# Folding camera quadcopter drone

**Who and why**
- For travellers and hobby pilots who want steady aerial video from something that fits a jacket pocket or day bag.
- Sold by importers and shop chains under their own labels. They compare offers every season and push the price down each year, so build time and returns count as much as parts.
- Cost matters a great deal: this is a cheap product, but it must not feel loose in the hand.

**Volume**
- 30,000 a year.

**Size and mass**
- Folded: at most 170 x 135 x 65 mm, rotors included.
- Take-off mass 249 g with battery, to stay in the class under 250 g.

**Flying**
- 20 minutes in hover on one charge.
- Opens and folds by hand, without tools. Arms stay firm at full thrust and stay shut in a bag.
- Holds its position outdoors by satellite. Control and live picture out to 1,000 m in the open.
- Dry weather, light wind, 0 to 40 °C, take-off from grass or dusty ground.

**Camera**
- 4K video with a level, steady horizon while the aircraft rolls up to 40° in flight.
- Looks from 10° above the horizon to straight down, by remote control.
- Records on a microSD card (15 x 11 x 1 mm) that the user can change without tools.

**Battery**
- Changed by hand in seconds; cannot go in the wrong way up.
- Charges by USB-C, in or out of the aircraft; accepts plugs with an overmould up to 12.35 x 6.5 mm.
- Must pass UN 38.3 transport tests.

**Care**
- The user can replace a broken blade with a small screwdriver.

**Maker**
- A consumer-goods factory with moulding, metalworking, finishing and electronics lines, and the usual regional suppliers of motors, cells, optics, fasteners and cut or formed parts.

**Not included**
- The hand controller is a separate product.

---

## What 249 g and twenty minutes demand

Each rotor carries 249 / 4 = 62 g, or 0.61 N. I take twice that, 1.22 N, as full thrust. For landing, I let one leg or foot take four times the aircraft's weight: 4 x 2.44 = 10 N. On a front leg that puts 10 x 91.5 = 915 N·mm on the knuckle, which its wire window weakens; the stress there has to be worked out.

Rotor size settles the power. A 141 mm disc has 0.0156 m² and needs 0.61 x √(0.61 / (2 x 1.225 x 0.0156)) = 2.4 W in theory. Four rotors at a figure of merit of 0.5 and a drive efficiency of 0.65 draw about 30 W; electronics add about 5 W. So 35 W for 0.33 h needs 11.6 Wh. Two 1,600 mAh cells in series give 7.4 x 1.6 = 11.8 Wh.

| Choice | Alternative at the brief's limits | Why it loses |
|---|---|---|
| Folding arms, 141 mm rotors | Fixed arms inside 170 x 135 mm | Discs of 67 mm at most; about 68 W, 10 minutes |
| Arms swing 110° | Arms swing 90° | Front and rear shafts 94 mm apart: 141 mm discs overlap in plan, and the lower rotors work in the upper ones' wash |
| Two cells in series | One cell of twice the capacity | 32 A peak instead of 16 A through connector and leads |
| Two-axis gimbal | Fixed camera, picture levelled by cropping | At 40° roll an upright 16:9 crop keeps 52% of the width: no longer 4K |
| Closed tubular arms | Open channels | Less than a hundredth of the twist stiffness |

## Arms on two levels

The front arms fold aft along the shoulders, and the rear arms fold forward beneath them. Their knuckles start 34.6 and 11 mm above the ground. At 110° the discs on one side clear each other by about 14 mm, and the front tips clear the shoulders by about 5 mm. The price is an order: the front arms open first, because their legs stand in the way of the rear ones.

Each arm is a 0.9 mm ABS channel closed by a bonded cover. Halfway along a front arm the tube's torsion constant is 4 x 96² x 0.9 / 39 = about 850 mm⁴; the open channel has about 7 mm⁴. The rotor sits about 4 mm off the beam's middle, so thrust does twist it.

## A hinge without rattle

A 2.5 mm shoulder screw is the pin. The arm runs on it above and on a 7.5 mm spigot below, about 10 mm apart. A coil spring presses the knuckle up against a pad on the rotor's side. The spring, of 0.85 mm wire, gives 15.6 N/mm x 1.75 mm = 27 N.

At the front, full thrust makes 1.22 x 88.7 = 108 N·mm, less 9 for the motor's and rotor's weight. The motors' peak torque reaches 2.3 times hover thrust for seconds: 2.3 x 54 - 9 = 115 N·mm. The spring holds 27 x 5 = 135 N·mm. At the rear it holds 27 x 6.4 = 173. Wire of 0.8 mm would give only 21 N, and 21 x 5 = 105 N·mm: above 2.1 times hover thrust the front knuckle could leave its pad, and the play would allow about 1 mm at the rotor.

The same spring drives a three-toothed acetal cam. Its teeth repeat every 120° while the arm travels 110°, so they are 5° short of mesh at both ends and press the arm against its stops. I expect about 116 N·mm to open it, 1.3 N at the rotor; to be tested.

## Rotors and blades

Hover takes 4.9 W at each shaft. At an expected 7,100 rpm that is 6.6 mN·m, against 8 rated. Twice the thrust needs about 13, against a 15 peak. The bought 1503 motor has its own two ball bearings. Blades swing on M1.6 shoulder screws with cross recesses, so they fold and can be replaced singly.

## Keeping the horizon level

Direct-drive motors avoid gear play. Yoke and camera weigh about 17 g; with a 14 mm radius of gyration, reaching 120°/s in 10 ms takes 0.7 mN·m, against 3 rated in roll. The camera alone needs about 0.1, against 2 in pitch. A 2.1 g tungsten weight opposite the pitch motor balances the roll axis.

Four hollow silicone balls carry the gimbal, two ahead of its centre of mass and two behind. Their resonances should stay below the rotors' 7,100 / 60 = 118 Hz; to be tested. The cheeks sweep a radius of 21.9 mm inside a 23 mm vault. On the ground a cheek would touch at about 33° of roll, so the controller stops at 30° there.

## A pack that fits one way

The pack slides in from the tail. Keys in the tunnel's mouth pass only its chamfered lower edges. Ramps lead it to guides with 0.1 mm a side, which line up the 20 A connector. A sprung latch, bent by the thumb, holds it. Fuse, protection, charger and USB-C socket are in the pack, so it charges anywhere.

## Leads, heat and radio

Three motor wires run through each arm, with a 12 mm slack loop at the knuckle. Supply leads are twisted, to keep their field from the compass. The camera's lead passes through a 4.2 mm bore in its pivot and loops past the roll motor. The 2 W video module sits over vents in the belly. Its strip antennas stand in the hollow front legs, about 220 mm apart in flight.

## Materials and processes

At 30,000 a year moulds pay for nearly every shaped piece.

| Pieces | Material | Process and what it asks |
|---|---|---|
| Shells, belly, arms, covers | ABS, coloured throughout | Injection moulding; walls 0.9 to 1.2 mm, drafted; slides for rear lugs and card slot; fine texture against flow marks |
| Board tray | ABS | Injection moulding; flat, two plates |
| Nose insert, yoke, cheek covers, camera case and back | ASA | Injection moulding; dark throughout, no paint |
| Gimbal mount, light guides | PC | Injection moulding |
| Blades, trunnion | PA6-GF30 | Injection moulding; blade edges 0.7 mm, so they fill |
| Hinge cams | Acetal | Injection moulding; gate on a rim flat |
| Battery case and lid; latch | PC-ABS V0; PC-ABS | Injection moulding; lid welded by ultrasound, latch staked |
| Power button | TPE | Injection moulding |
| Feet and leg pads; belly pad | EPDM | Compression moulding; die cutting |
| Dampers | Silicone | Compression moulding, stripped off a core |
| Faceplate | PET | Laser cutting; narrow web beside the lens |
| Hinge and blade screws | 23MnB4 steel | Heading, thread rolling, hardening |
| Hinge springs | Spring steel | Coiling |
| Boards | FR4 | Placed and reflowed |

Motors, cells, camera, radio modules, idler bearing, inserts and the other screws are bought.

## Building and mending it

1. Build arms, gimbal and battery on the bench.
2. Hang the gimbal in the lower body; fit its board and the battery plug.
3. Set in the front arms and screw the tray over them. It bridges both hinges, so they work before the roof goes on.
4. Add the nose insert and top shell.
5. From below, fit main board and rear arms, solder the leads and close the belly.

Rubber feet pull out to reach the rear hinge screws. The bonded arms are replaced whole.

## Check

The model that follows has neither the thinner walls nor the fuller cells called for below. Its release waits for mass, cells, the knuckle's landing stress, a costing and an answer on the take-off mat.

| Target | Verdict |
|---|---|
| 249 g | Missed on estimate: the pieces reach 249 g before wires, about 6 g more. Weigh a first article and remove mass before selling in this class. Paint would add about 500 cm² x 0.003 cm x 1.3 g/cm³ = 2 g, so the plastic is coloured instead. Thinner moulded walls must save the 6 g; how thin has to be worked out, and whether such walls still fill and keep the arms stiff |
| 20 minutes | Missed with any reserve: 11.8 / 35 gives 20 minutes to empty, about 17 with 15% left; 6 g more costs another half minute. The cells must hold 35 / 3 / 0.85 = 13.7 Wh in today's 64 g and size; whether such cells give 16 A, and whether hover takes only the estimated 35 W, has to be tested |
| Folded size | Met: 153 x 122 x 56 mm, within 170 x 135 x 65 |
| Opening and folding by hand | Met without tools, at an expected 1.3 N at the rotor; front arms open first and fold last |
| Arms firm, and shut in a bag | Firm at full thrust and at the motors' peak: the front springs hold 135 N·mm against 115. Springs that give under 115 / 5 = 23 N as fitted must be sorted out. Hold in a bag to be tested |
| Level to 40° in flight | Travel met: ±45°; steadiness to be tested |
| Camera tilt | Travel met: 25° up to 105° down. While filming, the controller keeps the lean forward and back to 15°, but still allows 40° of roll. That leaves 25 - 15 = 10° up with the nose down and 105 - 15 = 90° down with the nose up. A travel of 15° up to 90° down would miss the first beyond 5° of lean, and the second at any. The camera's lead leaves its pivot within 1 mm of the axis, so the wider travel pulls it by less than 0.1 mm; whether it lasts under 130° of twist has to be tested. Whether the nose above the lens stays out of the picture has to be checked, above all at full upward tilt and roll together |
| microSD | Met, with both left arms open: the slot is 12 x 1.8 mm, the card 11 x 1, and a fingernail works the socket |
| Battery change, one way up | Met: a thumb latch and one pull; upside down, keys 1.1 mm high stop the pack, which can lift only 0.35 mm |
| USB-C plug | Met: opening 12.6 x 6.8 mm for 12.35 x 6.5 |
| Blade change | Met: one cross-recessed screw a blade, driven from above |
| Position hold, 1,000 m, weather, take-off from grass, UN 38.3 | To be tested; nothing is sealed against rain. Motors and belly vents are open to dust too: trials on dusty ground must show whether the vents need a mesh and how long the motors last. The gimbal hangs about 9 mm above the ground and the rear blades pass at about 25 mm, so the grass must be short. A common lawn, 30 to 50 mm high, is a miss: may a folding take-off mat go in the box? |
| 30,000 a year | Met in moulding: at about half a minute a shot, even the 120,000 blades of each hand take 1,000 h. Building time isn't shown; 62 screws and the soldering have to be timed |
| Low cost | Not costed, so still open; coloured plastic spares the painting, and four handed arms are the next place to look |

design.py (build123d, millimetres) builds the pieces and their assembly, and ends with product, the parts list, where each made piece names the folder of its shop programs. Its other words: bodies: what moves as one, the first standing still; joins: how the copies of a body hold; joints: a tree, each at 0 in the pose drawn; after: joints that move first; holds_by: the pair that keeps a setting, or hand, or load; stops: copies that meet at the end of a range; followers: pushed along until they touch; springs: their two ends; cables: drawn only; order: each copy with the way it comes from, and how far; show: about six seconds of the product at work; comes_out: pulls right out; limbs: a latch, tab or flap that bends as part of its piece; yearly: how many are made in a year; spec: the ratings, loads, sizes and flows of such a product; drives: what moves each axis; tools: tool points with their payload; balances: it walks, flies, swims or balances. Part 1 of 3:

FILE: design.py
"""Folding camera quadcopter, 249 g. x: to its left, y: aft, z: up; it stands folded."""
import math
from functools import cache

from build123d import *


CUT, CLIP = Mode.SUBTRACT, Mode.INTERSECT
SIDES = (1, -1)
WALL, THIN, RIB = 1.2, 1.0, 0.9             # walls of the lower body, which carries everything; of tray, legs and gimbal; ribs behind a visible face
SKIN, ARM_WALL, PACK_WALL = 1.0, 0.9, 0.9   # walls of top shell and belly; of the arms; of the battery
BLEND, ROOT_BLEND = 0.5, 0.3                # radius inside, where two walls meet and at the root of a rib
DRAFT, SHUT_OFF = 1.0, 3.0                  # openings across which a mould's halves shut on each other have leaning edges
SCREW, SCREW_L, PILOT, CLEAR, HEAD, BOSS = 1.7, 5, 1.35, 2.0, 3.6, 3.6      # thread-forming screws in moulded bosses
PLAY, GLUE_GAP, LEAD_IN = 0.15, 0.05, 0.3   # on the diameter of a moulded eye on steel and of a bonded seat; chamfer of a bore
SPIGOT, SPIGOT_PLAY = 0.8, 0.1              # how deep lips and bosses enter the piece that they locate, and their play
SPIGOT_SLOT = 0.6                           # further play along a seat that lies far from the locating ones

# ---- Body
SEAM, TAIL = 42.7, 66.0
# Half the plan at the seam, from the nose to behind the tail
PLAN = [(0, -76.8), (7, -76.4), (13, -75.4), (17, -73.7), (20.7, -70.7), (25.1, -65.7), (29.2, -59.6), (31.6, -54.6), (32.9, -48.5),
        (33.5, -38), (33.8, -27), (33.7, -20.5), (32.4, -15.9), (29, -11.3), (25.8, -6.8), (24.1, -1), (23.7, 8), (23.6, 25), (23.5, 47), (23.2, 70)]
TOP_DRAFT, LOWER_DRAFT, CREASE = 2.0, 1.2, 0.6
# Heights of the roof: a row for each y, a column for each x
ROOF_X = (0, 6, 12, 17, 21, 25, 29, 33, 37)
ROOF = {-80: (46.0, 46.0, 46.0, 45.7, 45.0, 43.8, 42.2, 40.0, 37.0),
        -69: (50.7, 50.4, 50.7, 50.7, 49.8, 48.3, 46.5, 44.1, 41.2),
        -58: (52.8, 52.4, 52.4, 53.4, 53.2, 51.9, 49.9, 47.5, 44.6),
        -46: (53.9, 53.6, 53.2, 54.4, 55.1, 54.3, 52.5, 49.9, 46.8),
        -34: (54.4, 54.3, 53.9, 54.2, 55.6, 55.4, 53.8, 51.1, 47.8),
        -22: (54.4, 54.4, 54.3, 54.1, 55.0, 55.2, 53.9, 51.6, 48.4),
        -10: (54.4, 54.4, 54.4, 54.4, 54.4, 53.6, 52.0, 50.0, 47.2),
        3: (55.0, 55.0, 54.9, 54.7, 54.0, 52.0, 49.6, 47.0, 44.0),
        16: (55.3, 55.3, 55.2, 54.9, 53.7, 51.5, 49.0, 46.3, 43.5),
        30: (54.9, 54.8, 54.7, 54.2, 53.1, 51.2, 48.8, 46.0, 43.2),
        44: (53.2, 53.2, 53.1, 52.9, 52.3, 50.8, 48.6, 46.0, 43.3),
        58: (50.0, 50.0, 50.0, 50.1, 50.0, 49.0, 47.3, 45.0, 42.5),
        72: (45.0, 45.0, 45.0, 45.2, 45.2, 44.6, 43.4, 41.8, 39.5)}
# The oval scoop: half its floor, and half its outline SCOOP_RISE above the floor, which climbs toward the nose
SCOOP_FLOOR = [(0, 25), (6.8, 23.2), (10.9, 19.2), (14.3, 13.2), (17, 5.8), (18.7, -2.3), (19.2, -9), (18.6, -17), (15, -27), (8, -33), (0, -35)]
SCOOP_RIM = [(0, 37.4), (9.4, 34.2), (14.7, 28), (19, 19.6), (22.2, 10), (24.3, -0.5), (25.2, -9), (24.6, -19), (20, -31), (10.5, -38), (0, -40)]
SCOOP_RISE, SCOOP_LEVEL, SCOOP_SLOPE = 3.2, 53.55, 2.0
# The opening across the nose, (x, z) of its upper and lower edge, and where it ends
BROW = [(0, 39.8), (12.7, 39.8), (16.7, 43), (16.9, 45.5), (34, 46)]
SILL = [(0, 38.6), (13, 38.6), (17, 38.8), (20, 39.1), (23.4, 39.6), (28.6, 41.6), (34, 41.6)]
BEZEL_END = -60.2
LIP, LIP_BLEND = [(11.5, 33.6), (13.8, 35.9)], 2.0      # the lip over the camera
LIGHT = [(16.1, 39.9), (16.8, 41.1), (22, 41.9), (25.1, 43.7), (26.7, 43.7), (26.7, 42.9), (22.7, 40), (16.9, 39.5)]
INSERT_FACE, INSERT_LOW, INSERT_HIGH, INSERT_END = 1.3, 37.6, 46.6, -57.5
LIGHT_BACK, LIGHT_BOARD_Y, LIGHT_AT, LIGHT_PEGS, LIGHT_PEG = -56.6, -53.8, (21.3, 41.6), 4.6, 1.4
DECK, STEP, KEEL = 31.6, -5.2, 21.3         # underside of the front deck, the step, underside of the battery tunnel
CHIN = [(-82, 35.8), (-72, 35.3), (-54, 34), (-41, DECK)]
SLOT_FRONT, SLOT_BACK = -38.3, -0.6         # the slot in which a front arm swings
LUG_TOP, LUG_FRONT, LUG_BACK, LUG_OUT = 24.9, 46.5, 64.2, 33.9
BELLY_HALF, BELLY_FLOOR, HOOD, HOOD_FLOOR, RAMP_END = 20.4, 3.0, -39.6, 8.6, -19.0
BELLY_END, BELLY_RAKE = 62.5, 5.4           # its rear wall, at the floor
FOOT_D, FOOT_STUB, FOOT_TIGHT = 9.0, 7.4, 0.3
PAD_SIZE, PAD_CORNER, PAD_Y = (24, 4), 1.5, -9.0
VENTS, VENT_PITCH, VENT_WIDE = 9, 3.0, 1.4
FLOW_Y = 2.0
SHELL_SCREWS, SHELL_SEAT = [(24.5, -47), (20.1, 24), (19.9, 60.5)], SEAM - WALL
SEAM_LIPS = [(-56.5, SLOT_FRONT - 1), (SLOT_BACK + 1, TAIL - 2)]             # where the seam is a lap
BELLY_SCREWS, BELLY_SEAT = [(13, -20), (12.5, 59.7)], 12.0
TRAY_SCREWS = [(19.4, -34.5), (20.2, 9.6)]
WIRE_WAY = (-15.4, -11.0)                   # windows in the deck, ahead of the main board's edge
FLOOR_WINDOWS, FLOOR_WINDOW, FLOOR_PITCH, FLOOR_Y = 4, (19, 12.5), 14.5, 27.0      # in the battery tunnel's floor, with one more under the gimbal board
ROOF_GUIDE, GATE_PAD = (13.6, 30.0), (6.4, 0.8)      # where the guides over the battery start; the top shell is gated on a pad ahead of the latch's thumb plate
GPS_Y = -27.0
MAIN_SIZE, MAIN_Y, MAIN_TOP, BOARD = (36, 70), 22.6, 18.0, 1.0
MAIN_SCREWS = [(15.2, 9.6), (15.2, 35.6)]
NOSE_BOARD_SIZE, NOSE_BOARD_Y, NOSE_BOARD_Z, NOSE_BOARD_SCREW = (33, 22.6), -27.3, 35.8, 13.6
VIDEO_X, VIDEO_Y, VIDEO_Z, VIDEO_SCREW = 3.8, 31.0, 8.6, (12, 14.5)
CARD_Y, CARD_SLOT, NAIL_NOTCH = -1.0, (12, 1.8), (8, 4.6)                     # for a microSD card, 15 x 11 x 1, and the nail that pushes it

# ---- Arm hinges, heights from the underside of the knuckle
# An arm runs in two bearings 10 apart: its skirt on the seat's spigot, its eye on the pin. The spring presses it up against a pad on the side
KNUCKLE_R, KNUCKLE_H, ROOT_PLATE, JOURNAL_D, HINGE_PLAY, END_PLAY = 7.0, 7.8, 1.5, 8.2, 0.1, 0.05
PIN_D, PIN_LOW, PIN_TOP, PIN_HEAD, PIN_THREAD = 2.5, -2.2, 10.3, (4.5, 0.8), 2.0      # a shoulder screw is the pin, and carries the spring's force
JOURNAL_H = PIN_TOP - END_PLAY
SKIRT_D, SKIRT_BORE, SKIRT_LOW, SKIRT_ROOM = 9.4, 7.6, -1.6, 0.2
THRUST_R = 6.4
PIN_RELIEF = (1.5, 0.5)                     # groove under its shoulder, so that it seats
INSERT_D, INSERT_L = 3.0, 3.0               # heat-set insert M2 x 3, drawn at the size of its hole: its knurl, 3.4 across, melts into the wall
CAM_D, CAM_BASE, CAM_LIFT, CAM_RAMP, CAM_TEETH, CAM_TRACK, CAM_ROOM, CAM_SHORT = 7.4, 1.6, 0.8, 20, 3, (1.7, 3.05), 3.6, 4
CAM_FLAT = 0.5                              # a flat on the cam's rim keeps its gate off the arm's bore
KEY_WIDE, KEY_R, KEY_LOW = 1.0, 3.2, 0.15   # the keys pass outside the teeth, and reach so low that the cam is on them with the spring free
SPRING_D, SPRING_WIRE, SPRING_FREE, SPRING_FITTED, SPRING_COILS = 6.0, 0.85, 7.25, 5.5, 2.5      # 15.6 N/mm, 27 N as fitted
SEAT_GAP, WINDOW, WINDOW_H, WIRE_LOW, WIRE_PITCH = 0.3, (128, 268), 4.3, 0.8, 0.9
DOG, DOG_R, DOG_LEVEL, DOG_LEAN, FOLDED_STOP = (225, 265), 8.4, 9.0, 0.15, 28      # the dog's angles at that level, and their draft in degrees a millimetre

# ---- Arms, drawn from the hinge along +y with the outer side toward +x. top and bottom: (y, z) along the beam
# The front arms' axis and swing keep the blade tips 5 mm clear of the shoulders
FRONT = dict(hinge=(27.7, -23.0, 34.6), turn=0, swing=110, motor=(11.2, 88.0), outer=((7.1, 0), (12.2, 80.7)), inner=((-4.3, 0), (1.4, 86.7)),
             top=((12, 9.5), (38.7, 8.2), (76.7, 6.6)), bottom=((12, -2.8), (76.7, -1.6)), step=((14, 14.3), (4.5, 13.7), (-3.4, 22.7)),
             stop=27, pad=40, screw=30, bar=-12.7, blades=(176.3, 179.5), folds=([-3, 191], [-248, 3]))
REAR = dict(hinge=(27.2, 55.8, 11.0), turn=180, swing=110, motor=(3.8, 92.3), outer=((7.05, 0), (5.2, 86)), inner=((-4.4, 0), (-5.4, 90)),
            top=((12, 10), (46, 10), (81, 7.3)), bottom=((12, 0), (81, 0)), step=((14, 12.5), (4.5, 12.5), (-3.4, 12.5)),
            stop=45, pad=67, screw=26, bar=16, blades=(199.6, 205.4), folds=([-1, 196], [-245, 1]))
ARMS = [("front left", FRONT, 1), ("front right", FRONT, -1), ("rear left", REAR, -1), ("rear right", REAR, 1)]     # hand -1: mirrored
TRAY_Z = FRONT["hinge"][2] + PIN_TOP        # the board tray bridges the front hinges
POD_R, POD_BLEND, POD_DECK, ARM_EDGE, COVER_FROM, COVER_THICK, COVER_CUP = 10.1, 2.0, 2.2, 0.35, 12.0, 1.1, 1.6
COVER_LIP = 2.2                             # height of the rim by which a cover is bonded into its arm
LEG_SCREW, LEDGES = (6.1, 150), (-60, 0, 60, 120, 180)      # radius and angle in the pod; angles of the ribs on which a cover bears
LEG_ROOT, LEG_TIP, LEG_PAD = (2.2, 2.2, 8.2, 9.8, 2.0), (1.7, 2.6, 5.0, 5.8, 1.5), 1.0       # x and y from the motor, width, length, corner radius

# ---- Motor, heights from the rim of the pod
BELL_D, BELL_LOW, BELL_TOP, MOTOR_PCD, SHAFT_D = 19.0, 0.8, 7.5, 11.6, 2.0
CAP_THICK, CAP_SINK, STATOR_D, STATOR_H, STATOR_LOW, TEETH, POLES = 2.1, 0.35, 15.0, 3.0, 1.3, 9, 12
MOTOR_BEARING, BEARING_AT = (5.0, 2.0), (-2.0, 3.2)
PIVOT_R, HUB_D, HUB_H = 5.9, 5.7, 4.1
SHOULDER_D, SHOULDER_H, BLADE_HEAD_D, BLADE_HEAD_H, BLADE_THREAD = 2.6, 2.6, 3.8, 1.2, 1.6        # the head leaves the hub a wall that fills
# Blade: distance from the pivot, leading edge (across, height), trailing edge (across, height), thickness, camber
BLADE = [(1.4, -1.9, 2.7, 1.9, 1.9, 2.0, 0.0), (3.6, -2.4, 3.3, 2.5, 1.4, 1.7, 0.1), (7.5, -4.4, 4.4, 5.1, 0.5, 1.3, 0.3),
         (14.5, -5.0, 4.8, 8.2, -0.2, 1.2, 0.6), (21, -5.1, 4.8, 9.1, -0.1, 1.1, 0.7), (30, -5.0, 4.7, 8.9, 0.6, 1.1, 0.6),
         (40, -4.7, 4.4, 7.6, 1.4, 1.1, 0.5), (51, -4.3, 4.1, 5.7, 2.1, 1.0, 0.3), (62.6, -3.5, 3.9, 3.4, 2.7, 1.0, 0.1)]
BLADE_TIP, BLADE_EDGE = 64.5, 0.7          # edges thick enough to fill

# ---- Gimbal, from the point where its axes cross
GIMBAL = (0, -60.8, 17.8)
VAULT_R, VAULT_FRONT, VAULT_BACK = 23.0, -70.3, -42.8       # room for the cheeks to roll
FACE_Y, FACE_SIZE, CASE_BACK, CASE_SIZE, LENS_X, LENS_D = -10.2, (24.4, 14.6), 5.5, (25.6, 15.6), -6.0, 8.8
SENSOR_Y, CAMERA_SCREW = 2.6, (3.5, 3.6)
CHEEK_R, CHEEK_HALF, CHEEK_IN, CHEEK_SEAM, CHEEK_OUT, YOKE_BACK, YOKE_WEB = 8.6, 7.0, 13.1, 14.3, 20.5, 17.0, 1.4
PITCH_SCREW, PITCH_SHAFT, ROLL_D, ROLL_L, ROLL_PCD = (13.2, 3.2), 2.0, 14.0, 8.5, 8.0
IDLER_SHOULDER, IDLER_D, IDLER_H, TRUNNION_D, TRUNNION_BORE, TRUNNION_L = 13.9, 10.0, 3.0, 6.0, 4.2, 6.0      # bearing MR106
LEAD_SLOT, LEAD_R = 2.4, 8.8                # open slots in the yoke, from which the leads loop past the roll motor
TRIM_SIZE, TRIM_AT = (4.4, 7.8, 3.4), (10.7, -3.2)          # weight in the right cheek, against the pitch motor in the left
ROLL_RANGE, ROLL_STOP, MOUNT_WALL = 45, 50, 1.4
DORMER_HALF, DORMER_FRONT, DORMER_BACK, DORMER = 10.0, -68.5, -40.2, 46.4      # room over the vault for the mount's tongue
DAMPERS = [(12.5, -35.0, DECK), (4.6, -63.0, DORMER)]       # where they hang: behind and ahead of the gimbal's centre of mass
DAMPER_H, DAMPER_BALL, DAMPER_NECK, DAMPER_HEAD, DAMPER_WALL = 4.4, 7.6, 5.4, 7.0, 0.5

PACK_HALF, PACK_FRONT, PACK_LOW, PACK_TOP, PACK_CAP, PACK_END = 17.9, -3.5, 22.8, 44.5, 66.3, 76.0
PACK_PLAY, PACK_SNUG = 0.4, 0.1             # beside it in the tunnel, and at the guides that line it up with the plug
NOSE_SIDE, NOSE_LOW, NOSE_HIGH, RAMP = 1.7, 1.5, 0.8, 30    # lead-in chamfers of its nose, and the angle of all lead-ins
PACK_KEY, KEY_HIGH = 1.7, 1.1               # its lower edges are chamfered, and only they pass the keys in the tunnel's mouth
DIRECTOR, WELD_LAYER = (0.5, 0.35), 0.1     # width and height of the ridge that melts in the ultrasonic weld, and the layer that it makes
CELL, CELL_Y = (33, 60, 8.3), 33.2
TAB = [(9.8, 66.6), (6.8, 72.4)]
TAB_TOP, LATCH_HALF, LATCH_FRONT, LATCH_ROOT, LATCH_LOW, BARB, LATCH_BEND, LATCH_PLAY = 47.6, TAB[0][0], 43.0, 51.0, 43.9, 0.9, 5.5, 0.3
LATCH_PEGS, LATCH_PEG, LATCH_HEAD, WELL_GAP, WELL_WALL = [(5.5, 46.5)], 2.0, 3.2, 0.4, 0.9
CATCH_Y, CATCH_Z = TAIL - 1.4, LATCH_LOW + WALL + 0.3
PLUG_Z, PLUG_SIZE, PLUG_LEAD_IN = 37.5, (14, 5), 0.5
PACK_BOARD_SIZE, PACK_BOARD_Y, PACK_BOARD_Z = (36, 17), 67.8, 31.6
BUTTON_AT, USB_AT, GAUGE_Z, GAUGE_PITCH, BUTTON_TRAVEL = (0, 34.0), (0, 26.6), 38.4, 3.2, 0.25


# ---------------------------------------------------------------- features that many pieces share
def lean(height, angle=DRAFT):
    return abs(height) * math.tan(math.radians(angle))


def polar(r, angle):
    return r * math.cos(math.radians(angle)), r * math.sin(math.radians(angle))


def ramp(rise):
    """The length of a lead-in."""
    return rise / math.tan(math.radians(RAMP))


def both(points):
    """Each point and its mirror image across the middle plane."""
    return [(side * p[0], *p[1:]) for p in points for side in SIDES]


def whole(half):
    """A symmetric line from its half, which starts on or beside the middle plane."""
    return [(-x, v) for x, v in half[::-1] if x] + list(half)


def along(points, u):
    """The height of a broken line at u."""
    for (a, p), (b, q) in zip(points, points[1:]):
        if u <= b:
            return p + (q - p) * (u - a) / (b - a)
    return points[-1][1]


def slope(places, heights, k):
    """The slope of a line of heights at its point k."""
    before, after = max(k - 1, 0), min(k + 1, len(places) - 1)
    return (heights[after] - heights[before]) / (places[after] - places[before])


FROM_FRONT = Plane.XZ       # sketch (x, z), normal -y
FROM_SIDE = Plane.YZ        # sketch (y, z), normal +x


def prism(points, start, end, plane=Plane.XY, mode=Mode.ADD):
    """A polygon extruded between two offsets of its plane."""
    with BuildSketch(plane.offset(start)) as outline:
        Polygon(*points, align=None)
    extrude(outline.sketch, amount=end - start, dir=plane.z_dir, mode=mode)


def post(x, y, root, tip, d, plane=Plane.XY, mode=Mode.ADD, draft=0.6):
    """A drafted boss or recess, d across at its tip."""
    with Locations(Plane(plane.from_local_coords((x, y, root)), z_dir=plane.z_dir * (tip - root))):
        Cone(d / 2 + lean(tip - root, draft), d / 2, abs(tip - root), align=(Align.CENTER, Align.CENTER, Align.MIN), mode=mode)


def rod(x, y, start, end, d, plane=Plane.XY, mode=Mode.ADD):
    with Locations(plane.location * Pos(x, y, (start + end) / 2)):
        Cylinder(d / 2, abs(end - start), mode=mode)


def hole(x, y, start, end, d, plane=Plane.XY):
    rod(x, y, start, end, d, plane, CUT)


def pilot(x, y, mouth, end, mode=CUT):
    """The drafted hole of a thread-forming screw."""
    post(x, y, mouth, end, PILOT - lean(end - mouth, 0.6), mode=mode)


def block(x0, x1, y0, y1, z0, z1, mode=Mode.ADD):
    with Locations(((x0 + x1) / 2, (y0 + y1) / 2, (z0 + z1) / 2)):
        Box(abs(x1 - x0), abs(y1 - y0), abs(z1 - z0), mode=mode)


def rib(x0, x1, y0, y1, root, tip, plane=Plane.XY, mode=Mode.ADD, draft=0.6, r=0):
    """A drafted rib, pad or pocket, with its sizes at the tip and corners of radius r."""
    ends = []
    for level, grow in ((root, lean(tip - root, draft)), (tip, 0)):
        with BuildSketch(plane.offset(level)) as end:
            with Locations(((x0 + x1) / 2, (y0 + y1) / 2)):
                size = abs(x1 - x0) + 2 * grow, abs(y1 - y0) + 2 * grow
                RectangleRounded(*size, r + grow) if r else Rectangle(*size)
        ends.append(end.sketch)
    loft(ends, ruled=True, mode=mode)


def sector(r0, r1, start, end, z=0):
    """A face between two radii and two angles."""
    with BuildSketch(Plane.XY.offset(z)) as face:
        with BuildLine():
            ThreePointArc(polar(r1, start), polar(r1, (start + end) / 2), polar(r1, end))
            Line(polar(r1, end), polar(r0, end))
            ThreePointArc(polar(r0, end), polar(r0, (start + end) / 2), polar(r0, start))
            Line(polar(r0, start), polar(r1, start))
        make_face()
    return face.sketch


def turned(points, plane=Plane.XZ, axis=Axis.Z, mode=Mode.ADD):
    """A profile revolved about an axis."""
    with BuildSketch(plane) as profile:
        Polygon(*points, align=None)
    revolve(profile.sketch, axis, mode=mode)


def corners(solid, first, second):
    """The edges at which a face of the first kind meets one of the second."""
    others = [edge for face in solid.faces() if second(face) and not first(face) for edge in face.edges()]
    return [edge for face in solid.faces() if first(face) for edge in face.edges() if edge in others]


def other_hand(part):
    with BuildPart() as mirrored:
        add(mirror(part, Plane.YZ, mode=Mode.PRIVATE))
    return mirrored.part


def inset_line(points, inset):
    """A line that runs anticlockwise, moved inward."""
    ways = [(Vector(b) - Vector(p)).normalized() + (Vector(p) - Vector(a)).normalized() for a, p, b in zip(points, points[1:], points[2:])]
    ways = [w.normalized() for w in [Vector(points[1]) - Vector(points[0]), *ways, Vector(points[-1]) - Vector(points[-2])]]
    return [(x - inset * w.Y, y + inset * w.X) for (x, y), w in zip(points, ways)]


def curved_plan(points, inset, z):
    """A smooth outline, closed by a straight line between its ends."""
    line = inset_line(points, inset)
    steps = [0]
    for a, b in zip(points, points[1:]):
        steps.append(steps[-1] + math.dist(a, b))
    with BuildSketch(Plane.XY.offset(z)) as plan:
        with BuildLine():
            add(Edge.make_spline([Vector(p) for p in line], parameters=steps))
            Line(line[-1], line[0])
        make_face()
    return plan.sketch


# ---------------------------------------------------------------- the body's skin
@cache
def hull(inset, low, high, draft):
    """The body's plan, drafted from the seam: a positive draft narrows it upward."""
    with BuildPart() as solid:
        loft([curved_plan(whole(PLAN), inset + (z - SEAM) * lean(1, draft), z) for z in (low, high)], ruled=True)
    return solid.part


@cache
def under_roof(drop):
    """All that lies under the roof and its scoop, less a wall: where the roof slopes, it drops further."""
    sections, ovals, xs = [], [], [x for x, _ in whole([(x, 0) for x in ROOF_X])]
    for row, (y, heights) in enumerate(ROOF.items()):
        crown = whole([(x, z - drop * math.hypot(1, slope(ROOF_X, heights, k), slope(list(ROOF), [other[k] for other in ROOF.values()], row)))
                       for k, (x, z) in enumerate(zip(ROOF_X, heights))])
        with BuildSketch(FROM_FRONT.offset(-y)) as section:
            with BuildLine():
                add(Edge.make_spline([Vector(p) for p in crown], parameters=xs))
                Polyline(crown[-1], (xs[-1], 10), (xs[0], 10), crown[0])
            make_face()
        sections.append(section.sketch)
    floor = Plane((0, 0, SCOOP_LEVEL - drop)).rotated((-SCOOP_SLOPE, 0, 0))
    for half, rise in ((SCOOP_FLOOR, 0), (SCOOP_RIM, SCOOP_RISE)):
        ring = half[::-1] + [(-x, y) for x, y in half[1:-1]]
        with BuildSketch(floor.offset(rise)) as oval:
            with BuildLine():
                add(Edge.make_spline([Vector(p) for p in ring], periodic=True, parameters=list(range(len(ring) + 1))))
            make_face()
        ovals.append(oval.sketch)
    with BuildPart() as solid:
        loft(sections)
        loft(ovals, ruled=True, mode=CUT)
    return solid.part


@cache
def top_body(inset, crease=0.0):
    with BuildPart() as solid:
        add(hull(inset, 36 - inset, 60, TOP_DRAFT))
        add(under_roof(inset), mode=CLIP)
        if crease:
            fillet(solid.edges().filter_by(lambda edge: edge.center().Z > SEAM - 2).sort_by(SortBy.LENGTH)[-1], crease)
    return solid.part


def tail_cut(mode=Mode.ADD):
    """All that lies behind the tail, drafted both ways from the seam."""
    prism([(TAIL - lean(SEAM, SHUT_OFF), 0), (TAIL, SEAM), (TAIL - lean(30, SHUT_OFF), SEAM + 30), (110, SEAM + 30), (110, 0)], -70, 70, FROM_SIDE, mode)


def behind_bezel(mode=Mode.ADD):
    """All that lies behind the opening in the nose, whose end leans both ways from the seam."""
    prism([(BEZEL_END - lean(SEAM, SHUT_OFF), 0), (BEZEL_END, SEAM), (BEZEL_END - lean(90 - SEAM, SHUT_OFF), 90), (110, 90), (110, 0)], -70, 70, FROM_SIDE, mode)


@cache
def below_top_shell():
    """All that lies under the top shell's rim."""
    with BuildPart() as solid:
        prism([(-70, 0), (70, 0), (70, BROW[-1][1]), *whole(BROW)[::-1], (-70, BROW[-1][1])], -BEZEL_END, 110, FROM_FRONT)
        behind_bezel(CUT)
        block(-70, 70, BEZEL_END - 3, 110, 0, SEAM)
    return solid.part


@cache
def above_lower_body():
    """All that lies over the lower body's rim, with the slots of the front arms."""
    floor = FRONT["hinge"][2] - SEAT_GAP
    with BuildPart() as solid:
        prism([(-70, 90), (-70, SILL[-1][1]), *whole(SILL), (70, SILL[-1][1]), (70, 90)], -BEZEL_END, 110, FROM_FRONT)
        behind_bezel(CUT)
        block(-70, 70, BEZEL_END - 3, 110, SEAM, 90)
        block(-14, 14, VAULT_FRONT - WALL - THIN, DORMER_BACK + 2 * WALL, 0, DORMER + 1.5 * WALL, CUT)      # vault and dormer rise over the sill
        for side in SIDES:
            rib(side * 22, side * 60, SLOT_FRONT, SLOT_BACK, SEAM + 1, floor, draft=SHUT_OFF)
    return solid.part


def vault(inset):
    """The room in which the gimbal's cheeks roll."""
    front, back, r = VAULT_FRONT - inset, VAULT_BACK + inset, VAULT_R + inset
    with BuildPart() as room:
        turned([(front - lean(r, 2), GIMBAL[2]), (front, GIMBAL[2] - r), (back, GIMBAL[2] - r), (back + lean(r, 2), GIMBAL[2])], FROM_SIDE, Axis(GIMBAL, (0, 1, 0)))
        fillet(room.edges().filter_by(GeomType.CIRCLE), BLEND + inset)
    return room.part


def dormer(grow):
    """The room over the vault in which the front dampers hang"""
    with BuildPart() as room:
        rib(-DORMER_HALF - grow, DORMER_HALF + grow, DORMER_FRONT - grow, DORMER_BACK + grow, GIMBAL[2], DORMER + grow, r=2 + grow)
        fillet(room.faces().sort_by(Axis.Z)[-1].edges(), BLEND + grow)
    return room.part


@cache
def seam_lap(grow):
    """The lip on the lower body's rim; grown, the rebate for it in the top shell"""
    with BuildPart() as stretches:
        for front, back in SEAM_LIPS:
            block(-40, 40, front - grow, back + grow, SEAM - 1, SEAM + 2)
    with BuildPart() as lap:
        add(hull(SKIN / 2 + SPIGOT_PLAY / 2 - grow, SEAM - 0.3, SEAM + SPIGOT + 2 * grow, TOP_DRAFT))
        if not grow:
            add(hull(WALL - 0.03, SEAM - 1, SEAM + 2, 0), mode=CUT)
        add(stretches.part, mode=CLIP)
    return lap.part


@cache
def lower_body(inset, blend=0.0):
    """The lower body as a solid, with the vault over the gimbal and its dormer."""
    chin = [(y, z + inset) for y, z in CHIN]
    step = [(STEP + inset, DECK + inset), (STEP + inset + lean(DECK - KEEL, SHUT_OFF), KEEL + inset)]
    with BuildPart() as under:
        with BuildSketch(FROM_SIDE) as side:
            Polygon(*chin, *step, (90, KEEL + inset), (90, 0), (CHIN[0][0], 0), align=None)
            fillet(side.vertices().filter_by_position(Axis.X, STEP - 1, 0).sort_by(Axis.Y)[0 if blend else 1:], BLEND + blend / 2)
        extrude(side.sketch, amount=50, both=True)
        if not inset:
            with BuildSketch(FROM_FRONT.offset(-PLAN[0][1] - 3)) as lip:
                Polygon(*whole(LIP), align=None)
                fillet(lip.vertices().group_by(Axis.Y)[0], LIP_BLEND)
            extrude(lip.sketch, amount=8, dir=(0, -1, 0), mode=CUT)
        add([vault(inset), dormer(inset)])
    with BuildPart() as solid:
        add(hull(inset, KEEL - 1, DORMER + 2 * WALL + inset, -LOWER_DRAFT))
        add(under.part, mode=CUT)
        if blend:
            flank = solid.faces().filter_by(GeomType.BSPLINE).sort_by(SortBy.AREA)[-1]
            fillet([edge for edge in flank.edges() if edge.center().Z < SEAM and edge.center().Y < TAIL], blend)
            fillet(solid.edges().filter_by(lambda edge: math.dist((edge.center().Y, edge.center().Z), (DORMER_BACK + inset, DECK + inset)) < 1), blend)
    return solid.part


@cache
def belly_body(inset, blend=0.0):
    """The belly as a solid: a trough that rises to the gimbal's hood, with a cup under each rear hinge."""
    sections = []
    for y, floor, r in ((HOOD, HOOD_FLOOR + inset / 10, 7.5), (RAMP_END, BELLY_FLOOR, 6), (TAIL + 2, BELLY_FLOOR, 6)):
        top, low = DECK + 2 + inset, floor + inset
        half = [(BELLY_HALF - inset + (z - KEEL) * lean(1), z) for z in (low, top)]
        with BuildSketch(FROM_FRONT.offset(-y)) as section:
            Polygon(*whole(half), align=None)
            fillet(section.vertices().group_by(Axis.Y)[0], r - inset)
        sections.append(section.sketch)
    x, y, z = REAR["hinge"]
    with BuildPart() as solid:
        loft(sections, ruled=True)
        end = BELLY_END - inset
        prism([(end, 0), (end + lean(SEAM, BELLY_RAKE), SEAM), (90, SEAM), (90, 0)], -30, 30, FROM_SIDE, CUT)
        if blend:
            fillet(corners(solid, lambda face: face.normal_at().Y > 0.9, lambda face: face.normal_at().Z < 0), blend)
        with BuildPart() as cups:
            with BuildSketch(Plane.XY.offset(z - SEAT_GAP + inset)):
                with Locations((0, y)):
                    SlotCenterToCenter(2 * x, 2 * (KNUCKLE_R - inset + lean(inset, 6)))
            extrude(amount=-(z - SEAT_GAP - BELLY_FLOOR), taper=6)
            if blend:
                fillet(cups.faces().sort_by(Axis.Z)[0].edges(), blend)
    return solid.part


@cache
def above_belly():
    """All that lies over the belly's rim, with the notches of the rear hinges."""
    x, y, z = REAR["hinge"]
    with BuildPart() as solid:
        prism([(-110, DECK), (STEP - 0.1 - BLEND, DECK), (STEP - 0.1 + lean(BLEND, SHUT_OFF), DECK - BLEND), (STEP - 0.1 + lean(DECK - KEEL, SHUT_OFF), KEEL),
               (110, KEEL), (110, 90), (-110, 90)], -70, 70, FROM_SIDE)
        for side in SIDES:
            rib(side * 17.5, side * 60, y - KNUCKLE_R - 1.5, 80, KEEL + 1, z - SEAT_GAP, draft=SHUT_OFF)
    return solid.part


def hood_cut(mode=Mode.ADD):
    """All that lies in front of the belly's open end."""
    prism([(HOOD + lean(DECK + 1, SHUT_OFF), 0), (HOOD, DECK + 1), (HOOD - 5, DECK + 1), (HOOD - 5, 0)], -30, 30, FROM_SIDE, mode)


def arm_place(arm, hand):
    x, y, z = arm["hinge"]
    return Pos(x * hand * (-1 if arm["turn"] else 1), y, z) * Rot(0, 0, arm["turn"])


def cam_keys(low, high, turn):
    """Three ribs that key the hinge cam in its arm."""
    with Locations(Pos(0, 0, (low + high) / 2) * Rot(0, 0, turn)), PolarLocations(KEY_R + 0.5, CAM_TEETH):
        Box(1, KEY_WIDE, high - low)


def dog(r0, r1, start, end, root, tip, mode=Mode.ADD):
    """A drafted block between two radii and two angles."""
    ends = []
    for z in (root, tip):
        turn, grow = DOG_LEAN * (DOG_LEVEL - z) * math.copysign(1, tip - root), lean(z - tip, 0.6)
        ends.append(sector(r0 - grow, r1 + grow, start - turn, end + turn, z))
    loft(ends, ruled=True, mode=mode)


def cam_teeth(root):
    """Three teeth with a ramp on each side."""
    half = 90 / CAM_TEETH
    for k in range(CAM_TEETH):
        mid = 90 + k * 360 / CAM_TEETH
        loft([sector(*CAM_TRACK, mid - half - way * CAM_RAMP / 2, mid + half + way * CAM_RAMP / 2, z) for way, z in ((1, root), (-1, root + CAM_LIFT))], ruled=True)


@cache
def hinge_spigot():
    """The journal on which a knuckle's skirt runs, with the detent's fixed teeth on its end"""
    r, low = (SKIRT_BORE - HINGE_PLAY) / 2, SKIRT_LOW - SKIRT_ROOM - 0.5
    with BuildPart() as spigot:
        turned([(0, low), (r, low), (r, -LEAD_IN), (r - LEAD_IN, 0), (0, 0)])
        cam_teeth(0)
    return spigot.part


def hinge_stops(arm, root):
    """The two blocks over a knuckle that its dog meets, unfolded and folded, and the pad that takes the rotor's moment"""
    opened, inner, pad = DOG[0] - arm["swing"], JOURNAL_D / 2 + 0.3, DOG[1] + FOLDED_STOP
    with BuildPart() as stops:
        for start, end in ((opened - arm["stop"], opened), (DOG[1], pad)):
            dog(inner, DOG_R - 0.25, start, end, root, KNUCKLE_H + SEAT_GAP)
        dog(inner + 0.1, THRUST_R, pad - 5, pad + arm["pad"], root, KNUCKLE_H + END_PLAY)
    return stops.part


def lug_cores():
    """Pockets that core a rear lug and its stops out from below"""
    opened, top = DOG[0] - REAR["swing"], LUG_TOP - WALL - REAR["hinge"][2]
    with BuildPart() as cores:
        for r0, r1, start, end in ((5.4, 7.1, opened - REAR["stop"] + 11, opened - 11), (5.4, 7.1, DOG[1] + 9, DOG[1] + FOLDED_STOP - 6), (3.4, 5.4, 14, opened - REAR["stop"] - 14)):
            dog(r0, r1, start, end, KNUCKLE_H, top)
    return cores.part


def at_hinges(arm, part, mode=Mode.ADD):
    for hand in SIDES:
        add(arm_place(arm, hand) * (part if hand > 0 else other_hand(part)), mode=mode)


def screw_cup(x, y, face, seat, mode=CUT):
    """The counterbore and hole of a screw that is driven upward; its head bears at seat."""
    post(x, y, face - 1, seat, HEAD, mode=mode)
    rod(x, y, seat, seat + 3, CLEAR, mode=mode)


def screw_well(x, y, mode=Mode.ADD):
    """The channel beside the battery in which a shell screw is driven up to the seam"""
    side = math.copysign(1, x)
    with BuildPart() as well:
        rib(side * (PACK_HALF + PACK_PLAY - 0.05), x + side * HEAD, y - HEAD / 2, y + HEAD / 2, KEEL - 1, SHELL_SEAT, draft=SHUT_OFF)
        rib(0, x + side * (HEAD / 2 - 0.1), y - 2 * HEAD, y + 2 * HEAD, KEEL - 1, SHELL_SEAT, mode=CLIP, draft=0.5)
    add(well.part, mode=mode)


def spigot_seat(x, y, level, way, d, mode=CUT):
    """The chamfered recess in which the end of a boss, d across, is located; its mouth faces up (1) or down (-1)."""
    r, mouth = (d + SPIGOT_PLAY) / 2, level + way * SPIGOT
    turned([(x, level), (x + r, level), (x + r, mouth - way * LEAD_IN), (x + r + LEAD_IN, mouth), (x, mouth)], FROM_FRONT.offset(-y), Axis((x, y, 0), (0, 0, 1)), mode)


def spigot_slot(x, y, level, d):
    """Such a recess, open upward and drawn out along y: it holds its boss sideways only."""
    sections = []
    for rise, grow in ((0, 0), (SPIGOT - LEAD_IN, 0), (SPIGOT, LEAD_IN)):
        with BuildSketch(Plane.XY.offset(level + rise)) as section:
            with Locations((x, y)):
                SlotCenterToCenter(SPIGOT_SLOT, d + SPIGOT_PLAY + 2 * grow, rotation=90)
        sections.append(section.sketch)
    loft(sections, ruled=True, mode=CUT)


def damper_hole(x, y, low, entry, mode=CUT):
    """The hole for a damper's neck in a wall, chamfered on the face (entry) from which the head is pulled through."""
    rod(x, y, low - 0.5, low + WALL + 0.5, DAMPER_NECK, mode=mode)
    post(x, y, entry, entry + math.copysign(LEAD_IN, low + WALL / 2 - entry), DAMPER_NECK, mode=mode, draft=30)


# ---------------------------------------------------------------- body
@cache
def make_top_shell():
    """A plain cover: behind its visible skin stand only thin ribs, and short bosses that are cored right up to it."""
    guide, (gx, gy) = PACK_TOP + 0.3, ROOF_GUIDE
    with BuildPart() as fittings:
        for side in SIDES:
            rib(side * gx, side * (gx + RIB), gy, TAIL - 0.5, 58, guide, draft=0.5)              # guides over the battery
            rib(side * 8, side * (8 + RIB), -75.3, -71, 58, INSERT_HIGH + 0.05, draft=0.5)       # holds the nose insert down
        prism([(TAIL - ramp(2), guide), (TAIL, guide), (TAIL, guide + 2)], -20, 20, FROM_SIDE, CUT)
        # The battery's latch catches here
        prism([(CATCH_Y, 58), (CATCH_Y, CATCH_Z), (CATCH_Y + 0.6, CATCH_Z), (TAIL, CATCH_Z + BARB), (TAIL, 58)], -LATCH_HALF - 1, LATCH_HALF + 1, FROM_SIDE)
        for sx, sy in both(SHELL_SCREWS):
            post(sx, sy, 58, SEAM, BOSS - 0.4, draft=0.5)
            if sy > STEP:
                rib(sx, math.copysign(22.6, sx), sy - RIB / 2, sy + RIB / 2, 58, SEAM + SPIGOT + 0.3, draft=0.5)
            post(sx, sy, SEAM, 58, PILOT - 0.2, mode=CUT, draft=0.5)
        add(under_roof(SKIN / 2), mode=CLIP)
    with BuildPart() as shell:
        add(top_body(0, CREASE))
        add(top_body(SKIN, BLEND), mode=CUT)
        add(below_top_shell(), mode=CUT)
        add(seam_lap(SPIGOT_PLAY / 2), mode=CUT)
        add(fittings.part)
        tail_cut(CUT)
        roots = corners(shell, lambda face: face.normal_at().Z < -0.5 and face.center().Z > guide + 1,
                        lambda face: abs(abs(face.center().X) - gx) < 2 * RIB and abs(face.normal_at().X) > 0.9)
        fillet(roots, ROOT_BLEND)       # where the guides meet the roof
        block(-GATE_PAD[0] / 2, GATE_PAD[0] / 2, TAIL - 0.5, TAIL, CATCH_Z + BARB, CATCH_Z + BARB + GATE_PAD[1])
    return shell.part


def lug_top(x):
    """Height of a rear lug's top, which falls outward for the slide."""
    return LUG_TOP + lean(LUG_OUT) - lean(x)


@cache
def make_lower_body():
    (x, y, z), (hx, hy, hz) = REAR["hinge"], FRONT["hinge"]
    floor, deck = KEEL + WALL / 2, DECK + WALL / 2
    with BuildPart() as lug:
        rib(15, LUG_OUT, LUG_FRONT, LUG_BACK, LUG_TOP + 1, KEEL, draft=1.5, r=6)
        prism([(0, lug_top(0)), (40, lug_top(40)), (40, 40), (0, 40)], -80, 0, FROM_FRONT, CUT)
        block(0, 22.4, 0, 80, 0, 40, CUT)
    with BuildPart() as vent:
        wide, long = (v / 2 for v in FLOOR_WINDOW)
        rib(-wide, wide, -long, long, KEEL + 2, KEEL - 1, r=3)
    guide, corner = PACK_HALF + PACK_PLAY, PACK_HALF - PACK_KEY + 0.15
    with BuildPart() as fittings:
        for sx, sy in both(SHELL_SCREWS):
            if sy < STEP:
                post(sx, sy, DECK, SEAM + SPIGOT, HEAD + 2 * THIN)
            else:
                with BuildPart():
                    rib(math.copysign(guide, sx), math.copysign(LUG_OUT, sx), sy - 2 * HEAD, sy + 2 * HEAD, KEEL, SEAM, draft=0.5)
                    rib(0, 2 * sx, sy - HEAD / 2 - WALL, sy + HEAD / 2 + WALL, KEEL, SEAM, mode=CLIP, draft=SHUT_OFF)
        for sx, sy in both(TRAY_SCREWS):
            post(sx, sy, deck if sy < STEP else floor, TRAY_Z, BOSS - 0.1, draft=0.5)
            if sy > STEP:       # the wells' walls guide the battery in, and these ribs line it up with the plug
                rib(math.copysign(PACK_HALF + PACK_SNUG, sx), math.copysign(LUG_OUT, sx), sy - RIB / 2, sy + RIB / 2, KEEL, SEAM - 0.2, draft=0.5)
            else:       # gussets
                rib(sx - WALL / 2, sx + WALL / 2, sy - 4, sy, deck, SEAM - 1, draft=0.5)
        add(lower_body(WALL / 2), mode=CLIP)
        for sx, sy, level in both(DAMPERS[:1]):
            post(sx, sy, deck, level + WALL, DAMPER_HEAD + 0.4)
        for sx, sy in both(BELLY_SCREWS):
            post(sx, sy, deck if sy < STEP else floor, BELLY_SEAT + WALL, BOSS)
        for sx, sy in both(MAIN_SCREWS):
            post(sx, sy, floor, MAIN_TOP, BOSS)
        for side in SIDES:
            post(side * NOSE_BOARD_SCREW, NOSE_BOARD_Y, deck, NOSE_BOARD_Z, BOSS)
            # Rails under the battery, and the keys in the tunnel's mouth
            prism([(STEP + WALL, floor), (TAIL - 0.4, floor), (TAIL - 0.4 - ramp(PACK_LOW - floor), PACK_LOW - 0.05), (STEP + WALL, PACK_LOW - 0.05)], side * 10.4, side * 11.6, FROM_SIDE)
            key = [(corner - PACK_LOW + floor, floor), (guide - 0.3, floor), (guide - 0.3, PACK_LOW + KEY_HIGH), (corner + KEY_HIGH, PACK_LOW + KEY_HIGH)]
            prism([(side * kx, kz) for kx, kz in key], -52, 0.5 - TAIL, FROM_FRONT)
            rib(side * (PLUG_SIZE[0] / 2 + 0.15), side * (PLUG_SIZE[0] / 2 + 2.6), -9.4, STEP + 0.6, deck, PLUG_Z + 3)       # cheeks of the battery plug
            rib(side * 8, side * (8 + RIB), -75.5, -71.2, 36, INSERT_LOW)                       # ledge under the nose insert
            rib(side * 8, side * (8 + WALL), -73.6, -71.2, 36, INSERT_LOW + 2.5)
        rib(-4, 4, -5.9, STEP + 0.6, deck, PLUG_Z - PLUG_SIZE[1] / 2)
        at_hinges(REAR, hinge_stops(REAR, floor - z))
    with BuildPart() as holes:
        tail_cut()
        at_hinges(REAR, lug_cores())
        for side in SIDES:
            rod(side * x, y, KEEL - 1, LUG_TOP + 1, INSERT_D)
            rod(side * hx, hy, DECK - 1, hz + CAM_LIFT, PIN_D + PLAY / 2)
            rod(side * hx, hy, DECK - 1, hz + PIN_LOW, PIN_HEAD[0] + 0.4)
            rod(side * NOSE_BOARD_SCREW, NOSE_BOARD_Y, DECK - 1, NOSE_BOARD_Z, PILOT)
            rib(side * (PLUG_SIZE[0] / 2), side * (PLUG_SIZE[0] / 2 + 1.25), -8.15, -6.85, SEAM, PLUG_Z - PLUG_SIZE[1] / 2)
            rib(side * 11.6, side * 18.6, *WIRE_WAY, DECK + 2, DECK - 1, r=1.5)         # way of the front motors' wires
        rib(-9.6, 9.6, *WIRE_WAY, DECK + 2, DECK - 1, r=1.5)                            # way of the leads to the main board and the gimbal
        with Locations((0, FLOOR_Y, 0)), GridLocations(0, FLOOR_PITCH, 1, FLOOR_WINDOWS):
            add(vent.part)
        with Locations((0, NOSE_BOARD_Y, DECK - KEEL)):
            add(vent.part)
        for sx, sy in both(SHELL_SCREWS):
            if sy < STEP:
                screw_cup(sx, sy, DECK, SHELL_SEAT, Mode.ADD)
                spigot_seat(sx, sy, SEAM, 1, BOSS - 0.4, Mode.ADD)
            else:
                screw_well(sx, sy)
                rod(sx, sy, SHELL_SEAT, SEAM + 1, CLEAR)
        for sx, sy in both(TRAY_SCREWS):
            pilot(sx, sy, TRAY_Z, TRAY_Z - 6, Mode.ADD)
        for sx, sy in both(BELLY_SCREWS):
            pilot(sx, sy, BELLY_SEAT + WALL, BELLY_SEAT + WALL + 6, Mode.ADD)
            if sy < STEP:       # the long bosses are cored from above
                post(sx, sy, DECK + 2, BELLY_SEAT + 2 * WALL + 6, BOSS - 2 * RIB)
        for sx, sy in both(MAIN_SCREWS):
            pilot(sx, sy, MAIN_TOP, KEEL + WALL + 1, Mode.ADD)
        for sx, sy, level in both(DAMPERS):
            damper_hole(sx, sy, level, level, Mode.ADD)
    with BuildPart() as body:
        add(lower_body(0))
        add(lower_body(WALL, BLEND), mode=CUT)
        add(above_lower_body(), mode=CUT)
        for side in SIDES:
            hole(side * hx, hy, hz + SKIRT_LOW - SKIRT_ROOM, hz, SKIRT_D + 2 * SKIRT_ROOM)
        at_hinges(FRONT, hinge_spigot())
        add([fittings.part, seam_lap(0), lug.part, other_hand(lug.part)])
        add(holes.part, mode=CUT)
        # Rounded where the wells meet the flanks, inside and outside, and at the root of each lug
        flanks = body.edges().filter_by(lambda edge: edge.length > 15 and abs(edge.center().X) > PACK_HALF + HEAD / 2 and edge.center().Z < SEAM - WALL)
        fillet(flanks.filter_by_position(Axis.Y, MAIN_Y - HEAD, TAIL - 1).filter_by_position(Axis.Z, DECK - WALL, SEAM), ROOT_BLEND)
        fillet(corners(body, lambda face: face.normal_at().Z > 0.9 and abs(face.center().Z - LUG_TOP) < 1, lambda face: face.area > 500), BLEND)
    return body.part


VIDEO_SCREWS = [(VIDEO_X + side * VIDEO_SCREW[0], VIDEO_Y - side * VIDEO_SCREW[1]) for side in SIDES]


def card_slot(end, mode=Mode.ADD):
    """The way of the memory card through the belly's left wall, widened for the nail that works its push-push socket"""
    y, z = VIDEO_Y + CARD_Y, VIDEO_Z + BOARD + 0.7
    for (wide, high), r in ((CARD_SLOT, 0.6), (NAIL_NOTCH, 2)):
        rib(y - wide / 2, y + wide / 2, z - high / 2, z + high / 2, end, BELLY_HALF - 2.4, FROM_SIDE, mode, r=r)


FOOT_WELL = REAR["hinge"][2] + SKIRT_LOW - SKIRT_ROOM - WALL - 0.4

@cache
def make_belly_cover():
    x, y, z = REAR["hinge"]
    floor = BELLY_FLOOR + SKIN / 2
    with BuildPart() as fittings:
        for sx, sy in both(BELLY_SCREWS):
            post(sx, sy, floor, BELLY_SEAT + WALL + SPIGOT, HEAD + 2.2)
        for vx, vy in VIDEO_SCREWS:
            post(vx, vy, floor, VIDEO_Z, BOSS)
        post(0, FLOW_Y, floor, BELLY_FLOOR + 2.4, 8.4)
        add(belly_body(SKIN / 2), mode=CLIP)
        for side in SIDES:
            post(side * x, y, floor, z + SKIRT_LOW - SKIRT_ROOM, FOOT_STUB + 2.3)
        at_hinges(REAR, hinge_spigot())
    with BuildPart() as belly:
        add(belly_body(0))
        add(belly_body(SKIN, BLEND), mode=CUT)
        add(above_belly(), mode=CUT)
        hood_cut(CUT)
        add(fittings.part)
        for sx, sy in both(BELLY_SCREWS):
            screw_cup(sx, sy, BELLY_FLOOR, BELLY_SEAT)
            if sy > STEP:       # the rear seats line the hinges up; the front ones let the two mouldings shrink differently
                spigot_seat(sx, sy, BELLY_SEAT + WALL, 1, BOSS)
            else:
                spigot_slot(sx, sy, BELLY_SEAT + WALL, BOSS)
        for side in SIDES:
            post(side * x, y, BELLY_FLOOR - 1, FOOT_WELL, FOOT_STUB, mode=CUT)
            hole(side * x, y, BELLY_FLOOR, z + PIN_LOW, PIN_HEAD[0] + 0.4)
            hole(side * x, y, BELLY_FLOOR, z + CAM_LIFT, PIN_D + PLAY / 2)
        for vx, vy in VIDEO_SCREWS:
            pilot(vx, vy, VIDEO_Z, VIDEO_Z + BOARD - SCREW_L - 0.5)
        card_slot(BELLY_HALF + 1, CUT)
        hole(0, FLOW_Y, 0, 8, 6.1)
        with BuildSketch(Plane.XY.offset(BELLY_FLOOR - 1)):
            with Locations((0, VIDEO_Y)), GridLocations(VENT_PITCH, 12.5, VENTS, 2):
                SlotOverall(11, VENT_WIDE, rotation=90)
        extrude(amount=WALL + 1.5, mode=CUT)
    return belly.part


# Half the tray's plan, and the thicker wing over a hinge
TRAY_WING = [(22.6, -31.9), (31.2, -31.9), (32.2, -29.7), (32.2, -20.6), (30.6, -16.4), (28.6, -13.8), (22.1, -13.2)]
TRAY_PLAN = [(22.6, -38.7), *TRAY_WING, (22.1, 12)]
# Its windows, from x to x and from y to y: for the satellite module's loom, over the battery, under that module, and a pair beside the plug
TRAY_WINDOWS = [(-9, 9, -14.6, -10), (-17, 17, -4.5, 9), (-6.5, 6.5, GPS_Y - 6.5, GPS_Y + 6.5), (11.5, 18.5, -13, -7)]


@cache
def make_board_tray():
    """The bridge over both front hinges, with their inserts, stops and pads; it carries the satellite module and holds the battery plug down"""
    (x, y, z), top, fence = FRONT["hinge"], TRAY_Z + THIN, 10.4
    with BuildPart() as stops:
        at_hinges(FRONT, hinge_stops(FRONT, PIN_TOP))
        prism(whole(TRAY_PLAN), z, top, mode=CLIP)
    with BuildPart() as tray:
        prism(whole(TRAY_PLAN), TRAY_Z, top)
        add(stops.part)
        for side in SIDES:
            prism([(side * wx, wy) for wx, wy in TRAY_WING], top, top + THIN)
            post(side * x, y, top, TRAY_Z + INSERT_L + 2, 2 * INSERT_D)
            rib(side * (fence + THIN / 2), side * x, y - THIN / 2, y + THIN / 2, top, top + 2.5)
            rib(side * fence, side * (fence + THIN), GPS_Y - 8, GPS_Y + fence + RIB / 2, top, top + 2.5)
        rib(-23, 23, GPS_Y + fence, GPS_Y + fence + RIB, top, top + 1.4)
        rib(-6, 6, GPS_Y - fence - RIB, GPS_Y - fence, top, top + 1.4)
        plate = tray.faces().filter_by(Plane.XY).filter_by_position(Axis.Z, top - 0.1, top + 0.1)
        fillet(corners(tray, lambda face: face in plate, lambda face: face.center().Z > top + 0.1 and face.bounding_box().min.Z > top - 0.1), ROOT_BLEND)
        for side in SIDES:
            hole(side * x, y, TRAY_Z, TRAY_Z + INSERT_L + 1, INSERT_D)
        rib(-5, 5, -8, -6.8, TRAY_Z, PLUG_Z + PLUG_SIZE[1] / 2 + 0.05)
        for x0, x1, y0, y1 in TRAY_WINDOWS:
            for side in SIDES if x0 > 0 else (1,):
                rib(side * x0, side * x1, y0, y1, top + 1, TRAY_Z - 1, mode=CUT, r=1.5)
        for sx, sy in both(TRAY_SCREWS):
            if sy < STEP:
                post(sx, sy, TRAY_Z, TRAY_Z - SPIGOT, BOSS + 2.2)
                spigot_seat(sx, sy, TRAY_Z, -1, BOSS - 0.1)
            hole(sx, sy, TRAY_Z - 1, top + 1, CLEAR)
    return tray.part


@cache
def light_pipe(grow):
    """The light's V, drafted from the nose back to its flange."""
    ends = []
    for y in (-76, LIGHT_BACK):
        with BuildSketch(FROM_FRONT.offset(-y)) as end:
            Polygon(*LIGHT[::-1], align=None)
            offset(amount=grow + (y + 72) * lean(1, 0.6), kind=Kind.INTERSECTION)
        ends.append(end.sketch)
    with BuildPart() as pipe:
        loft(ends, ruled=True)
    return pipe.part


@cache
def make_nose_insert():
    """The dark band behind the nose's opening: grille in the middle, a bezel at each corner."""
    with BuildPart() as insert:
        add(hull(INSERT_FACE, INSERT_LOW, INSERT_HIGH, 0))
        add(hull(INSERT_FACE + THIN, INSERT_LOW - 1, INSERT_HIGH + 1, 0), mode=CUT)
        block(-40, 40, INSERT_END, 80, 30, 50, CUT)
        add([light_pipe(0.05), other_hand(light_pipe(0.05))], mode=CUT)
        with BuildSketch(FROM_FRONT.offset(70)):
            with Locations((0, 39.4)), GridLocations(2.6, 1, 10, 1):
                Circle(0.7)
        extrude(amount=10, mode=CUT)
    return insert.part


@cache
def make_light_guide_left(heads=True):
    x, z = LIGHT_AT
    with BuildPart() as guide:
        add(light_pipe(0))
        add(hull(INSERT_FACE - 0.3, 30, 50, 0), mode=CLIP)
        rib(x - 6.2, x + 6.2, z - 2.6, z + 2.6, -LIGHT_BACK - THIN, -LIGHT_BACK, FROM_FRONT, r=1)      # flange
        for side in SIDES:
            post(x + side * LIGHT_PEGS, z, -LIGHT_BACK, -LIGHT_BOARD_Y, 2.4, FROM_FRONT)
            rod(x + side * LIGHT_PEGS, z, -LIGHT_BOARD_Y, -LIGHT_BOARD_Y - (0.8 if heads else 2.27), LIGHT_PEG, FROM_FRONT)
            if heads:
                rod(x + side * LIGHT_PEGS, z, -LIGHT_BOARD_Y - 0.8, -LIGHT_BOARD_Y - 1.3, 2.4, FROM_FRONT)
    return guide.part


def make_light_guide_right(heads=True):
    return other_hand(make_light_guide_left(heads))


def make_tail_foot():
    """A rubber plug that pulls out to free the hinge screw"""
    with BuildPart() as foot:
        turned([(0, 0), (FOOT_D / 2 - 0.8, 0), (FOOT_D / 2, BELLY_FLOOR), ((FOOT_STUB + FOOT_TIGHT) / 2 + 0.06, BELLY_FLOOR), ((FOOT_STUB + FOOT_TIGHT) / 2 + 0.03, BELLY_FLOOR + 2.6), (FOOT_STUB / 2 - 0.2, BELLY_FLOOR + 3),
                (2, BELLY_FLOOR + 3), (1.8, 2.2), (0, 2.2)])
    return foot.part


def make_belly_pad():
    with BuildPart() as pad:
        with BuildSketch():
            RectangleRounded(*PAD_SIZE, PAD_CORNER)
        extrude(amount=BELLY_FLOOR)
    return pad.part


# ---------------------------------------------------------------- arms
def beam_x(edge, y):
    (xa, ya), (xb, yb) = edge
    return xa + (xb - xa) * (y - ya) / (yb - ya)


def beam_middle(arm, y):
    return (beam_x(arm["outer"], y) + beam_x(arm["inner"], y)) / 2


def arm_solid(arm, inset, low=-4, high=12, knuckle=True, draft=DRAFT):
    """Knuckle, beam and pod in plan, drafted upward from the knuckle's underside."""
    d, start = inset + low * lean(1, draft), 1 if knuckle else COVER_FROM
    outer, inner = arm["outer"], arm["inner"]
    with BuildSketch(Plane.XY.offset(low)) as plan:
        Polygon((beam_x(outer, start) - d, start), (outer[1][0] - d, outer[1][1]), (inner[1][0] + d, inner[1][1]), (beam_x(inner, start) + d, start), align=None)
        if knuckle:
            Polygon((0, 0), polar(KNUCKLE_R - d, -8), (beam_x(outer, start) - d, start), (0, start), align=None)
            Circle(KNUCKLE_R - d)
        with Locations(arm["motor"]):
            Circle(POD_R - d)
        fillet(plan.vertices().filter_by_position(Axis.Y, 60, arm["motor"][1] - 1), POD_BLEND + d)
    with BuildPart() as solid:
        extrude(plan.sketch, amount=high - low, dir=(0, 0, 1), taper=draft)
    return solid.part


def root_plan(arm, grow=0.0):
    """The plan of the thin root that swings between the shells."""
    step = [(x, y + grow) for x, y in arm["step"]]
    return [(-14, -20), (14, -20), *step, (-14, step[-1][1])]


def over_arm(arm, drop, mode=Mode.ADD):
    """All that lies over the arm's top, lowered by drop."""
    top = [(y, z - drop) for y, z in arm["top"]]
    with BuildSketch(FROM_SIDE) as side:
        Polygon((-20, top[0][1]), *top, (120, top[-1][1]), (120, 30), (-20, 30), align=None)
        fillet(side.vertices().filter_by_position(Axis.X, 20, 100), 20)
    extrude(side.sketch, amount=40, both=True, mode=mode)
    prism(root_plan(arm, drop * 1.2), KNUCKLE_H - drop * ROOT_PLATE / ARM_WALL, 30, mode=mode)


def under_arm(arm, rise=0.0, mode=Mode.ADD, root=True):
    """All that lies under the arm's lower edge, raised by rise."""
    bottom = [(y, z + rise) for y, z in arm["bottom"]]
    prism([(-20, -60), (120, -60), (120, bottom[-1][1]), *bottom[::-1], (-20, bottom[0][1])], -30, 40, FROM_SIDE, mode)
    if root:
        with BuildSketch() as plan:
            Polygon(*root_plan(arm), align=None)
        extrude(plan.sketch, amount=5, dir=(0, 0, -1), taper=-SHUT_OFF, mode=mode)


def knuckle_gap(mode=Mode.ADD):
    """The window in the knuckle's inner side, through which the wires leave."""
    loft([sector(4.3, DOG_R + 0.5 + lean(WINDOW_H - z, SHUT_OFF), WINDOW[0] + turn, WINDOW[1] - turn, z) for turn, z in ((-2.5, -1), (0.5, WINDOW_H))], ruled=True, mode=mode)


def cam_offset(arm):
    """How far the teeth are short of full mesh when folded. Unfolded they are CAM_SHORT degrees or more short, and press the dog against its stop."""
    spare = 360 / CAM_TEETH - arm["swing"]
    return min(spare / 2, spare - CAM_SHORT)


def cam_height(arm):
    """Height of the cam's back, on which the spring stands."""
    return CAM_BASE + CAM_LIFT * (1 + cam_offset(arm) / CAM_RAMP)


def rim_of(arm):
    return arm["top"][-1][1]


def cover_screws(arm):
    """Place of each cover screw, and the height at which its head bears; a leg has one beside it."""
    places = [(beam_middle(arm, arm["screw"]) + 0.9, arm["screw"])]
    if arm is FRONT:
        places.append(tuple(Vector(arm["motor"]) + polar(*LEG_SCREW))[:2])
    return [(x, y, along(arm["bottom"], y) + COVER_CUP) for x, y in places]


MOTOR_HOLES = [polar(MOTOR_PCD / 2, 90 + 120 * k) for k in range(3)]
